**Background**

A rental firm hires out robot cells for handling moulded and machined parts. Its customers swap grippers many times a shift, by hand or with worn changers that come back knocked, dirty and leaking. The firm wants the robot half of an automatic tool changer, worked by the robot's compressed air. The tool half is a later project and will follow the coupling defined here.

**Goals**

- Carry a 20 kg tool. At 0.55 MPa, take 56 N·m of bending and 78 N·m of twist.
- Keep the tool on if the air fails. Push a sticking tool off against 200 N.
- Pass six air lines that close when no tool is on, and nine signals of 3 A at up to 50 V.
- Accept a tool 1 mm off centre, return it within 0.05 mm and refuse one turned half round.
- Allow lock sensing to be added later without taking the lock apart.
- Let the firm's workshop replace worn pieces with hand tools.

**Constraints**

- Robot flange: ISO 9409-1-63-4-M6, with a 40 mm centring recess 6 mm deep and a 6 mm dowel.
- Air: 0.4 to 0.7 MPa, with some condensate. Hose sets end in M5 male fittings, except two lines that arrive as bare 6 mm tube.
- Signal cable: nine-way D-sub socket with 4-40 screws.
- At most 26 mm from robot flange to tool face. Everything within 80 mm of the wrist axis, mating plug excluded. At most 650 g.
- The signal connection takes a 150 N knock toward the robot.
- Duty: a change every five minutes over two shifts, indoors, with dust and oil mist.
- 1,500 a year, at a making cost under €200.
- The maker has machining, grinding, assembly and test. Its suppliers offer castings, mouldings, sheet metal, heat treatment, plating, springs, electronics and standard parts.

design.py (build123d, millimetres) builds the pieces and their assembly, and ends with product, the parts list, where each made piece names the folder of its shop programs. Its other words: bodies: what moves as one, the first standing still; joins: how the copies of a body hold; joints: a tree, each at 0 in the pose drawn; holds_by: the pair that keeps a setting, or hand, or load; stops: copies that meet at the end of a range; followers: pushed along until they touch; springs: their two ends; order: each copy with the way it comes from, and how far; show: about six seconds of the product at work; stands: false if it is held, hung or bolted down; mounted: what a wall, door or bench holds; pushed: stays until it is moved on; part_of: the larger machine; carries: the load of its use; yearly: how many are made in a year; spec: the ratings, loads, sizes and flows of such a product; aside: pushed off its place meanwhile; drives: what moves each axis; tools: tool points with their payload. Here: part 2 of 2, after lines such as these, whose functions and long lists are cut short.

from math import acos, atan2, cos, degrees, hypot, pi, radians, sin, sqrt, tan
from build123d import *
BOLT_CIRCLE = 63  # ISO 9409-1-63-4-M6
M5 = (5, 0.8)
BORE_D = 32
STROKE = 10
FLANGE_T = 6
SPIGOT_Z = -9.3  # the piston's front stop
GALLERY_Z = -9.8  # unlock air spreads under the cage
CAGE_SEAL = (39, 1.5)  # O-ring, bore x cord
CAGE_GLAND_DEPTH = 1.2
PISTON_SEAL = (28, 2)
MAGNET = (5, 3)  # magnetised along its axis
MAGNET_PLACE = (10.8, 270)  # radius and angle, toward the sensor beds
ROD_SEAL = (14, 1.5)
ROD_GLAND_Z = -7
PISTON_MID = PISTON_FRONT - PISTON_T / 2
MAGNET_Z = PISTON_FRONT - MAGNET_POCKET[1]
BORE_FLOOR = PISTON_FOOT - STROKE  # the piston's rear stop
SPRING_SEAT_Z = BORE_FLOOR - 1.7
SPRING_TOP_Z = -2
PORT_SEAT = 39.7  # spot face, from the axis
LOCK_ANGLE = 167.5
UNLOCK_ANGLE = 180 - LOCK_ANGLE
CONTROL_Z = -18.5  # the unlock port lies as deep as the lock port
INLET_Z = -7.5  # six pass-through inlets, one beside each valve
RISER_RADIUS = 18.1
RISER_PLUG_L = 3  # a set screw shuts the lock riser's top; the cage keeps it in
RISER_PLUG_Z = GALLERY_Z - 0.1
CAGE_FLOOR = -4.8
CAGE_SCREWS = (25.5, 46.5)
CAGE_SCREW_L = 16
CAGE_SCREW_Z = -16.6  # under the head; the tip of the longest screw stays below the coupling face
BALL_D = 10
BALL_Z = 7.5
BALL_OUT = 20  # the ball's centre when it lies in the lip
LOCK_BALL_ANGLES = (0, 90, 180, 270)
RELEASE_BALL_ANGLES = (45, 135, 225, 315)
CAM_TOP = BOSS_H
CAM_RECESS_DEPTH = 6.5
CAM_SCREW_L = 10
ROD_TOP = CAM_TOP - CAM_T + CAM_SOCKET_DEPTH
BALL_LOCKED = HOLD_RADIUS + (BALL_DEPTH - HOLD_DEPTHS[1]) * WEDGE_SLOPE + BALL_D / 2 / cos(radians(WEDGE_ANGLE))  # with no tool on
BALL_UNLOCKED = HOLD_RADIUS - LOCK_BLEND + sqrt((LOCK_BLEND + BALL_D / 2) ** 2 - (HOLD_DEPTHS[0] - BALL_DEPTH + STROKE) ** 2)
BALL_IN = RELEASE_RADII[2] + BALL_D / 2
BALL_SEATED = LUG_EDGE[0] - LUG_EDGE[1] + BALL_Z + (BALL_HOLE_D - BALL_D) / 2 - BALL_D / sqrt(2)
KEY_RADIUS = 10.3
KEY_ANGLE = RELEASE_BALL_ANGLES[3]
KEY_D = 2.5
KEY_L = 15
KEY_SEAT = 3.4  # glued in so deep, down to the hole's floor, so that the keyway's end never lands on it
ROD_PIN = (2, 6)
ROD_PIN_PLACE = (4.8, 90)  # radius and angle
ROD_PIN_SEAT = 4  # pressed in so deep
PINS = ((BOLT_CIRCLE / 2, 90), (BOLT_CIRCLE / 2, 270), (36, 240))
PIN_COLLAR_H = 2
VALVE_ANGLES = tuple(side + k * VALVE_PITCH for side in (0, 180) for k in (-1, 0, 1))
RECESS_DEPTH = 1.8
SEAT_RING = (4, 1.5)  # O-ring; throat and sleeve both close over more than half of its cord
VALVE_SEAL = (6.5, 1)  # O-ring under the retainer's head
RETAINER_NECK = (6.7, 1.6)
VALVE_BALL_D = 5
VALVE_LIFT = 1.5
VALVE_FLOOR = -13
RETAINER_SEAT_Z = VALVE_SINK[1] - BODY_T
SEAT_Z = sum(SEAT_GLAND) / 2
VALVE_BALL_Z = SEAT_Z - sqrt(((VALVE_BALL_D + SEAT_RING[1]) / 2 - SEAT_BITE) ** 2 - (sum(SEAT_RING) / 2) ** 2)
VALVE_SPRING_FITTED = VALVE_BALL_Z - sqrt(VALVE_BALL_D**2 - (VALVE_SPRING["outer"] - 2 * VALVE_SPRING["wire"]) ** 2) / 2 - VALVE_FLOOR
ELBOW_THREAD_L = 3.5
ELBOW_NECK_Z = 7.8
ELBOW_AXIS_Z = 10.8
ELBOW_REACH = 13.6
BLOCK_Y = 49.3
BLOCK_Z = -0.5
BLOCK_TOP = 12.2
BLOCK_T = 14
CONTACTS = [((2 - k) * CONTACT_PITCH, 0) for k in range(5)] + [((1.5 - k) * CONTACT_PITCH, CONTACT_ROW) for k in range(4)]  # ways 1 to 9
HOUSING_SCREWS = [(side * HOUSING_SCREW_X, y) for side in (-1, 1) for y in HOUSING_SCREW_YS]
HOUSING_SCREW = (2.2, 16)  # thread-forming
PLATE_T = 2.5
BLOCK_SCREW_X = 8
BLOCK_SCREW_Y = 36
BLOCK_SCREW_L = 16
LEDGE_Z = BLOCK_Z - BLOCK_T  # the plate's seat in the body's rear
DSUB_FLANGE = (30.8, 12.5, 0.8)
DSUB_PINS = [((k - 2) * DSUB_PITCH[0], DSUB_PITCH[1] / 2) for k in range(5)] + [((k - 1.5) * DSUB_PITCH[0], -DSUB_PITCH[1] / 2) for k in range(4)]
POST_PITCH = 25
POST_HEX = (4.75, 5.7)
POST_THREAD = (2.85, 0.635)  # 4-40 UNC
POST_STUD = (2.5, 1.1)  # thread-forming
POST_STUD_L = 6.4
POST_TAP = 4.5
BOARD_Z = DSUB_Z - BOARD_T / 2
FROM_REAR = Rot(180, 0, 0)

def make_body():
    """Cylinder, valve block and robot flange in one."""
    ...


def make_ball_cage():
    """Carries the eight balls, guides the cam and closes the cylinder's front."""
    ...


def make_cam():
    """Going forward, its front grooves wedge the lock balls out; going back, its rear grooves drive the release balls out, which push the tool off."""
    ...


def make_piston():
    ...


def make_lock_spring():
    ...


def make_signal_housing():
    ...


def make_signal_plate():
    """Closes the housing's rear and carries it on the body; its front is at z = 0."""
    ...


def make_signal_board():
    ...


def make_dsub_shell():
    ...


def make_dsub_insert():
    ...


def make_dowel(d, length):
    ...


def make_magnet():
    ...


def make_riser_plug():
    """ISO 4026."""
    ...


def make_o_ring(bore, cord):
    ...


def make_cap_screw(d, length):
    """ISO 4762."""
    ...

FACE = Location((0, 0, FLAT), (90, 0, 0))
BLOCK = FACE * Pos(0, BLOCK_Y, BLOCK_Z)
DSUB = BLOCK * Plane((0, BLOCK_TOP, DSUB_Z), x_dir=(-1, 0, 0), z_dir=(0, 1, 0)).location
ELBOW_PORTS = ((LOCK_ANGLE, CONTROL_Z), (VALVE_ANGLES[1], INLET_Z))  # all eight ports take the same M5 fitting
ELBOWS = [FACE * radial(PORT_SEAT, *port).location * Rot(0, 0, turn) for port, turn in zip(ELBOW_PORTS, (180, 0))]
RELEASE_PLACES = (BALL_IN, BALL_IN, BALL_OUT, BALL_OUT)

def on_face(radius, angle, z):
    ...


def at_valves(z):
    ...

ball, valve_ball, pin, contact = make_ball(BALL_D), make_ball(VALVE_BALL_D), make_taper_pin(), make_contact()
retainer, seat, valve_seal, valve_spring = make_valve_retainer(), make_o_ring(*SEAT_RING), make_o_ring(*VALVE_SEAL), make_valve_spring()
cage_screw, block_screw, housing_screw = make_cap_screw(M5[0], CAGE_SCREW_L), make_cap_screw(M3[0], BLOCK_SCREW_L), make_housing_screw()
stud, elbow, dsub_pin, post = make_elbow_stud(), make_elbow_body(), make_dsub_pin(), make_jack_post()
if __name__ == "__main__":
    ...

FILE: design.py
    assembly = Compound(children=[
        FACE * make_body(),  # Body-1
        FACE * make_ball_cage(),  # Ball cage-1
        on_face(KEY_RADIUS, KEY_ANGLE, CAGE_FLOOR - KEY_SEAT) * make_dowel(KEY_D, KEY_L),  # Cam key-1
        FACE * Pos(0, 0, CAM_TOP) * make_cam(),  # Cam-1
        FACE * Pos(0, 0, CAM_TOP - CAM_RECESS_DEPTH) * Rot(0, 0, 30) * make_cap_screw(M5[0], CAM_SCREW_L),  # Cam screw-1
        FACE * make_piston(),  # Piston-1
        on_face(*ROD_PIN_PLACE, ROD_TOP - ROD_PIN_SEAT) * make_dowel(*ROD_PIN),  # Rod pin-1
        on_face(*MAGNET_PLACE, MAGNET_Z) * make_magnet(),  # Piston magnet-1
        on_face(RISER_RADIUS, LOCK_ANGLE, RISER_PLUG_Z) * make_riser_plug(),  # Riser plug-1
        FACE * Pos(0, 0, SPRING_SEAT_Z) * make_lock_spring(),  # Lock spring-1
        FACE * Pos(0, 0, PISTON_MID) * make_o_ring(*PISTON_SEAL),  # Piston seal-1
        FACE * Pos(0, 0, ROD_GLAND_Z) * make_o_ring(*ROD_SEAL),  # Rod seal-1
        FACE * Pos(0, 0, -FLANGE_T - CAGE_GLAND_DEPTH / 2) * make_o_ring(*CAGE_SEAL),  # Cage seal-1
        *[FACE * Pos(0, 0, CAGE_SCREW_Z) * place * FROM_REAR * cage_screw for place in GridLocations(*CAGE_SCREWS, 2, 2)],  # Cage screw
        *[on_face(BALL_LOCKED, a, BALL_Z) * ball for a in LOCK_BALL_ANGLES],  # Lock ball
        *[on_face(r, a, BALL_Z) * ball for r, a in zip(RELEASE_PLACES, RELEASE_BALL_ANGLES)],  # Release ball
        *[on_face(r, a, 0) * pin for r, a in PINS],  # Taper pin
        *[place * retainer for place in at_valves(0)],  # Valve retainer
        *[place * valve_seal for place in at_valves(RETAINER_SEAT_Z + RETAINER_NECK[1] / 2)],  # Valve seal
        *[place * seat for place in at_valves(SEAT_Z)],  # Valve seat
        *[place * valve_ball for place in at_valves(VALVE_BALL_Z)],  # Valve ball
        *[place * valve_spring for place in at_valves(VALVE_FLOOR)],  # Valve spring
        *[place * Rot(0, 0, turn) * stud for place, turn in zip(ELBOWS, (0, 20))],  # Elbow stud
        *[place * elbow for place in ELBOWS],  # Elbow body
        BLOCK * make_signal_housing(),  # Signal housing-1
        BLOCK * Pos(0, 0, -BLOCK_T) * make_signal_plate(),  # Signal plate-1
        BLOCK * Pos(0, 0, BOARD_Z) * make_signal_board(),  # Signal board-1
        *[BLOCK * Pos(x, y) * contact for x, y in CONTACTS],  # Contact
        DSUB * make_dsub_shell(),  # D-sub shell-1
        DSUB * make_dsub_insert(),  # D-sub insert-1
        *[DSUB * Pos(x, y) * dsub_pin for x, y in DSUB_PINS],  # D-sub pin
        *[DSUB * Pos(side * POST_PITCH / 2, 0, DSUB_FLANGE[2]) * post for side in (-1, 1)],  # Jack post
        *[BLOCK * Pos(x, y, -BLOCK_T - PLATE_T) * FROM_REAR * housing_screw for x, y in HOUSING_SCREWS],  # Housing screw
        *[FACE * Pos(side * BLOCK_SCREW_X, BLOCK_SCREW_Y, LEDGE_Z - PLATE_T) * FROM_REAR * block_screw for side in (-1, 1)],  # Block screw
    ])


def spot(radius, angle, z):
    return list(on_face(radius, angle, z).position)


def outward(angle):
    return [cos(radians(angle)), 0, sin(radians(angle))]


def elbow_mouth(k):
    return list((ELBOWS[k] * Pos(ELBOW_REACH, 0, ELBOW_AXIS_Z)).position)


def copies(name, count):
    return [f"{name}-{k + 1}" for k in range(count)]


def thread(size, start, end, male=False):
    return {"male": male, "d": size[0], "pitch": size[1], "from": list(start), "to": list(end)}


FRONT, REAR, ABOVE = [0, -1, 0], [0, 1, 0], [0, 0, 1]
OLIVE = "#a1955b anodised aluminium"
ELBOW = "mini push-in elbow M5, 6 mm tube, swivelling, 10 bar"
PLUG = "D-sub plug DE-9, solder cups, 5 A"
PRESSURE = 0.55  # MPa
PISTON_AREA = pi * BORE_D**2 / 4
BALL_LOAD = round(56000 / (2 * BALL_SEATED))  # 56 N m of bending, on one ball
VALVES = range(1, len(VALVE_ANGLES) + 1)
BALL_JOINTS = (
    [(f"lock ball {k + 1}", f"Lock ball-{k + 1}", a, BALL_LOCKED, BALL_UNLOCKED) for k, a in enumerate(LOCK_BALL_ANGLES)]
    + [(f"release ball {k + 1}", f"Release ball-{k + 1}", a, r, BALL_IN) for k, (a, r) in enumerate(zip(RELEASE_BALL_ANGLES, RELEASE_PLACES))]
)
ON_CAM = ("lock ball 2", "release ball 1", "release ball 2")
ROLLED_IN = {name: inmost - now for name, _, _, now, inmost in BALL_JOINTS[:4] if name not in ON_CAM}

product = {
    "name": "Automatic tool changer, robot half, 20 kg",
    "yearly": 1500,
    "pieces": {
        "Body": {"folder": "body", "material": "aluminium 7075-T6", "finish": OLIVE},
        "Ball cage": {"folder": "ball_cage", "material": "case-hardening steel 16MnCr5", "finish": "#b9b8b8 chrome"},
        "Cam": {"folder": "cam", "material": "case-hardening steel 16MnCr5", "finish": "#b8ad9f nickel"},
        "Piston": {"folder": "piston", "material": "stainless steel 303", "finish": "stainless steel"},
        "Taper pin": {"folder": "taper_pin", "material": "stainless steel 420", "finish": "#8f8072 steel"},
        "Valve retainer": {"folder": "valve_retainer", "material": "brass C360", "finish": "brass"},
        "Lock spring": {"folder": "lock_spring", "material": "stainless steel 304", "finish": "stainless steel"},
        "Valve spring": {"folder": "valve_spring", "material": "stainless steel 304", "finish": "stainless steel"},
        "Signal housing": {"folder": "signal_housing", "material": "PBT-GF30", "finish": "#1a1b28 plastic"},
        "Signal plate": {"folder": "signal_plate", "material": "aluminium 7075-T6", "finish": "#14141c anodised aluminium"},
        "Contact": {"folder": "contact", "material": "brass C260", "finish": "gold"},
        "Signal board": {"folder": "signal_board", "material": "FR4"},
        "Lock ball": {"bought": f"BALL {BALL_D}", "material": "bearing steel 100Cr6", "finish": "chrome"},
        "Release ball": {"bought": f"BALL {BALL_D}", "material": "bearing steel 100Cr6", "finish": "chrome"},
        "Cam key": {"bought": f"hardened dowel pin {KEY_D} m6 x {KEY_L}, steel", "material": "bearing steel 100Cr6", "finish": "steel", "grams": 0.6},
        "Rod pin": {"bought": "hardened dowel pin {} m6 x {}, steel, ISO 8734".format(*ROD_PIN), "material": "bearing steel 100Cr6", "finish": "steel", "grams": 0.15},
        "Piston magnet": {"bought": "MAGNET {}x{}".format(*MAGNET), "finish": "nickel"},
        "Riser plug": {"bought": f"ISO4026 M2.5x{RISER_PLUG_L}", "finish": "stainless steel"},
        "Valve ball": {"bought": f"BALL {VALVE_BALL_D}", "material": "stainless steel 420", "finish": "chrome"},
        "Valve seat": {"bought": "ORING {}x{}".format(*SEAT_RING), "material": "rubber NBR"},
        "Valve seal": {"bought": "ORING {}x{}".format(*VALVE_SEAL), "material": "rubber NBR"},
        "Piston seal": {"bought": "ORING {}x{}".format(*PISTON_SEAL), "material": "rubber NBR"},
        "Rod seal": {"bought": "ORING {}x{}".format(*ROD_SEAL), "material": "rubber NBR"},
        "Cage seal": {"bought": "ORING {}x{}".format(*CAGE_SEAL), "material": "rubber NBR"},
        "Cam screw": {"bought": f"ISO4762 M5x{CAM_SCREW_L}", "finish": "zinc steel"},
        "Cage screw": {"bought": f"ISO4762 M5x{CAGE_SCREW_L}", "finish": "stainless steel"},
        "Block screw": {"bought": f"ISO4762 M3x{BLOCK_SCREW_L}", "finish": "stainless steel"},
        "Housing screw": {"bought": "thread-forming pan head screw for plastics {} x {}, blunt end".format(*HOUSING_SCREW), "material": "steel", "finish": "zinc steel", "grams": 0.5,
                          "threads": [thread((HOUSING_SCREW[0], -1), (0, 0, 0), (0, 0, -HOUSING_SCREW[1]), True)]},
        "Elbow stud": {"bought": ELBOW, "material": "brass", "finish": "#eab549 brass", "grams": 2.6, "threads": [thread(M5, (0, 0, 0), (0, 0, -ELBOW_THREAD_L), True)]},
        "Elbow body": {"bought": ELBOW, "material": "pbt", "finish": "#e4e6e0 plastic", "grams": 1.1},
        "D-sub shell": {"bought": PLUG, "material": "steel", "finish": "nickel", "grams": 3.8},
        "D-sub insert": {"bought": PLUG, "material": "pbt", "finish": "black plastic", "grams": 0.9},
        "D-sub pin": {"bought": PLUG, "material": "brass", "finish": "gold", "grams": 0.1},
        "Jack post": {"bought": "D-sub jack post 4-40, thread-forming stud", "material": "steel", "finish": "nickel", "grams": 0.9,
                      "threads": [thread((POST_STUD[0], -POST_STUD[1]), (0, 0, 0), (0, 0, -POST_STUD_L), True),
                                  thread(POST_THREAD, (0, 0, POST_HEX[1]), (0, 0, POST_HEX[1] - POST_TAP))]},
    },
    "bodies": {
        "frame": ["Body-1"],
        "piston": ["Piston-1", "Piston seal-1", "Piston magnet-1", "Rod pin-1", "Cam-1", "Cam screw-1"],
        **{name: [copy] for name, copy, *_ in BALL_JOINTS},
        **{f"valve {k}": [f"Valve ball-{k}"] for k in VALVES},
        "lock elbow": ["Elbow body-1"],
        "inlet elbow": ["Elbow body-2"],
    },
    # The socket screws also take threadlocker, and the riser's plug a thread sealant
    "joins": [
        ["Cam key-1", "Ball cage-1", "glue"],  # a weak retaining compound
        ["Rod pin-1", "Piston-1", "press"],
        ["Piston magnet-1", "Piston-1", "glue"],
        *[[copy, "Body-1", "press"] for copy in copies("Taper pin", len(PINS))],
        *[[copy, "Signal housing-1", "press"] for copy in copies("Contact", len(CONTACTS))],
        *[[copy, "Signal board-1", "solder"] for copy in copies("Contact", len(CONTACTS)) + copies("D-sub pin", len(CONTACTS))],
    ],
    "joints": [
        {"name": "unlock", "type": "slide", "on": "frame", "moves": "piston", "at": spot(0, 0, SPIGOT_Z), "axis": REAR, "range": [0, STROKE]},
        *[{"name": name, "type": "slide", "on": "frame", "moves": name, "at": spot(now, a, BALL_Z), "axis": outward(a), "range": [inmost - now, BALL_OUT - now], "holds_by": "load"}
          for name, _, a, now, inmost in BALL_JOINTS],
        *[{"name": f"valve {k}", "type": "slide", "on": "frame", "moves": f"valve {k}", "at": spot(BOLT_CIRCLE / 2, a, VALVE_BALL_Z), "axis": REAR, "range": [0, VALVE_LIFT]}
          for k, a in zip(VALVES, VALVE_ANGLES)],
        *[{"name": name, "type": "hinge", "on": "frame", "moves": name, "at": spot(PORT_SEAT + ELBOW_NECK_Z, a, z), "axis": outward(a), "holds_by": [f"Elbow stud-{k}", f"Elbow body-{k}"]}
          for k, name, (a, z) in zip((1, 2), ("lock elbow", "inlet elbow"), ELBOW_PORTS)],
    ],
    "stops": [
        {"joint": "unlock", "at": 0, "between": ["Piston-1", "Ball cage-1"]},
        {"joint": "unlock", "at": STROKE, "between": ["Piston-1", "Body-1"]},
        *[{"joint": f"valve {k}", "at": VALVE_LIFT, "between": [f"Valve ball-{k}", f"Valve retainer-{k}"]} for k in VALVES],
    ],
    # The cam pushes the balls out; the tool's lugs and ramps roll them in again
    "followers": [{"joint": name, "between": [copy, "Cam-1"], **({"toward": -1} if name in ON_CAM else {"pushed": True})} for name, copy, *_ in BALL_JOINTS],
    "springs": [
        {"copy": "Lock spring-1", "from": ["frame", spot(0, 0, SPRING_SEAT_Z)], "to": ["piston", spot(0, 0, SPRING_TOP_Z)]},
        *[{"copy": f"Valve spring-{k}", "from": ["frame", spot(BOLT_CIRCLE / 2, a, VALVE_FLOOR)], "to": [f"valve {k}", spot(BOLT_CIRCLE / 2, a, VALVE_FLOOR + VALVE_SPRING_FITTED)]}
          for k, a in zip(VALVES, VALVE_ANGLES)],
    ],
    # Rated and peak are the lock stroke's; the rod takes a fifth off both when it unlocks
    "drives": [{"joint": "unlock", "by": ["Body-1", "Piston-1"], "rated": round(PRESSURE * PISTON_AREA), "peak": round(0.7 * PISTON_AREA), "speed": 50, "brake": False}],
    "tools": [{"on": "Ball cage-1", "at": spot(0, 0, 0), "payload_kg": 20}],
    "order": [
        {"put": ["Body-1"]},
        {"put": copies("Taper pin", len(PINS)), "from": FRONT, "travel": 15},
        {"put": ["Riser plug-1"], "from": FRONT, "travel": 20},
        {"put": copies("Valve seat", len(VALVES)), "from": REAR, "travel": 25},
        *[step for k in VALVES for step in (
            {"group": f"cartridge {k}", "steps": [
                {"put": [f"Valve retainer-{k}"]},
                {"put": [f"Valve seal-{k}"], "from": FRONT, "travel": 20},
                {"put": [f"Valve spring-{k}"], "from": FRONT, "travel": 12},
                {"put": [f"Valve ball-{k}"], "from": FRONT, "travel": 8},
            ]},
            {"put": [f"@cartridge {k}"], "from": REAR, "travel": 25},
        )],
        {"group": "piston", "steps": [
            {"put": ["Piston-1"]},
            {"put": ["Rod pin-1", "Piston magnet-1"], "from": FRONT, "travel": 25},
            {"put": ["Piston seal-1"], "from": REAR, "travel": 6},
        ]},
        # The lock is built on the bench, where its screw makes balls, cam and piston captive
        {"group": "lock", "steps": [
            {"put": ["Ball cage-1"]},
            {"put": ["Rod seal-1"], "from": REAR, "travel": 6},
            *[{"put": [copy], "path": [[-now * c for c in outward(a)], [0, -20, 0]]} for _, copy, a, now, _ in BALL_JOINTS],  # greased, from inside
            {"put": ["Cam key-1"], "from": FRONT, "travel": 28},
            {"put": ["@piston"], "from": REAR, "travel": 25},
            {"put": ["Cam-1"], "from": FRONT, "travel": 20,  # its rear edge rolls the lock balls aside
             "aside": {copy: [(BALL_OUT - 0.2 - now) * c for c in outward(a)] for _, copy, a, now, _ in BALL_JOINTS[:4]}},
            {"put": ["Cam screw-1"], "from": FRONT, "travel": 20},  # a pin spanner in the slots holds the cam, and the rod's pin the piston
            {"put": ["Lock spring-1"], "from": REAR, "travel": 20},  # stands in the rod's pocket, with the boss down
        ]},
        {"put": ["Cage seal-1"], "from": FRONT, "travel": 20},
        {"put": ["@lock"], "from": FRONT, "travel": 45},
        {"put": copies("Cage screw", 4), "from": REAR, "travel": 30},
        *[{"put": [f"Elbow stud-{k}", f"Elbow body-{k}"], "from": outward(a), "travel": 10} for k, (a, _) in zip((1, 2), ELBOW_PORTS)],
        {"group": "plug", "steps": [
            {"put": ["D-sub shell-1", "D-sub insert-1", *copies("D-sub pin", len(CONTACTS))]},
            {"put": ["Signal board-1"], "from": [0, 0, -1], "travel": 10},
        ]},
        {"group": "signal block", "steps": [
            {"put": ["Signal housing-1"]},
            {"put": copies("Contact", len(CONTACTS)), "from": FRONT, "travel": 15},
            {"put": ["@plug"], "from": REAR, "travel": 20},
            {"put": copies("Jack post", 2), "from": ABOVE, "travel": 15},
            {"put": ["Signal plate-1"], "from": REAR, "travel": 10},
            {"put": copies("Housing screw", len(HOUSING_SCREWS)), "from": REAR, "travel": 20},
        ]},
        {"put": ["@signal block"], "from": REAR, "travel": 30},
        {"put": copies("Block screw", 2), "from": REAR, "travel": 25},
    ],
    "show": [
        {"move": {"unlock": STROKE}, "seconds": 1},
        {"move": ROLLED_IN, "seconds": 0.5},
        {"move": {f"valve {k}": VALVE_LIFT for k in VALVES}, "seconds": 0.5},
        {"move": {"unlock": 0}, "seconds": 1.5},
        {"move": {"unlock": STROKE}, "seconds": 1},
        {"move": {**ROLLED_IN, **{f"valve {k}": 0 for k in VALVES}}, "seconds": 0.5},
        {"move": {"unlock": 0}, "seconds": 1},
    ],
    # Supplies, all from the robot; the changer has no cable or hose of its own.
    #   Air, 0.4 to 0.7 MPa from a five-port valve, goes to the two rear M5 ports: the left feeds the rear chamber (lock), the right the front chamber (unlock).
    #   Without air the spring keeps the lock shut. Six M5 inlets nearer the face pass air through the valves to the tool.
    #   Two elbows come with it, in the lock port and the middle right inlet; the robot's hoses bring the other fittings.
    #   Locked and unlocked: two optional magnetic switches in the sensor beds, wired to the robot's inputs.
    #   Signals, 50 V and 3 A a way at most, fused in the robot's controller: D-sub pin n, a track of the signal board, contact n.
    "carries": [{"on": ["Ball cage-1"], "newtons": 200}],
    "stands": False,
    "mounted": ["Body-1"],
    "part_of": "industrial robot arm",
    "spec": {
        "grams": 530,
        "mates": [["Body-1", f"PCD {BOLT_CIRCLE}"], ["Body-1", "M5"]],
        "work": [{"drive": "unlock", "by": "fluid", "out": "lock ball 2", "travel": round(BALL_LOCKED - BALL_UNLOCKED, 1), "rated": round(PRESSURE * PISTON_AREA)}],
        "loads": [
            {"in": "Body-1", "bar": 7},
            {"on": "Ball cage-1", "newtons": 2300, "way": FRONT},
            {"on": "Ball cage-1", "newtons": BALL_LOAD, "way": FRONT, "at": spot(BALL_SEATED, 90, BALL_Z + BALL_D / 2)},
            {"on": "Cam-1", "newtons": BALL_LOAD, "way": outward(270), "at": spot(BALL_LOCKED - BALL_D / 2, 90, BALL_Z)},
            {"on": "Taper pin-1", "newtons": round(78000 / BOLT_CIRCLE), "way": [1, 0, 0], "at": spot(*PINS[0], PIN_COLLAR_H / 2)},  # 78 N m of twist
            {"on": "Signal housing-1", "newtons": 150, "way": REAR, "at": spot(BLOCK_Y + BLOCK_TOP - 2, 90, BLOCK_Z)},  # a knock
        ],
        "flows": [
            {"of": "air", "bar": 7, "in": elbow_mouth(0), "out": spot(BORE_D / 2 - 3, LOCK_ANGLE, BORE_FLOOR + 1), "bore": 1.8},
            {"of": "air", "bar": 7, "in": spot(PORT_SEAT - 1, UNLOCK_ANGLE, CONTROL_Z), "out": spot(RISER_RADIUS, UNLOCK_ANGLE, GALLERY_Z), "bore": 1.8},
            *[{"of": "air", "bar": 7, "in": spot(PORT_SEAT - 1, a, INLET_Z), "out": spot(BOLT_CIRCLE / 2, a, -RECESS_DEPTH - 0.3),
               "open": {f"valve {k}": VALVE_LIFT}, "shut": {f"valve {k}": 0}} for k, a in zip(VALVES, VALVE_ANGLES)],
        ],
    },
}
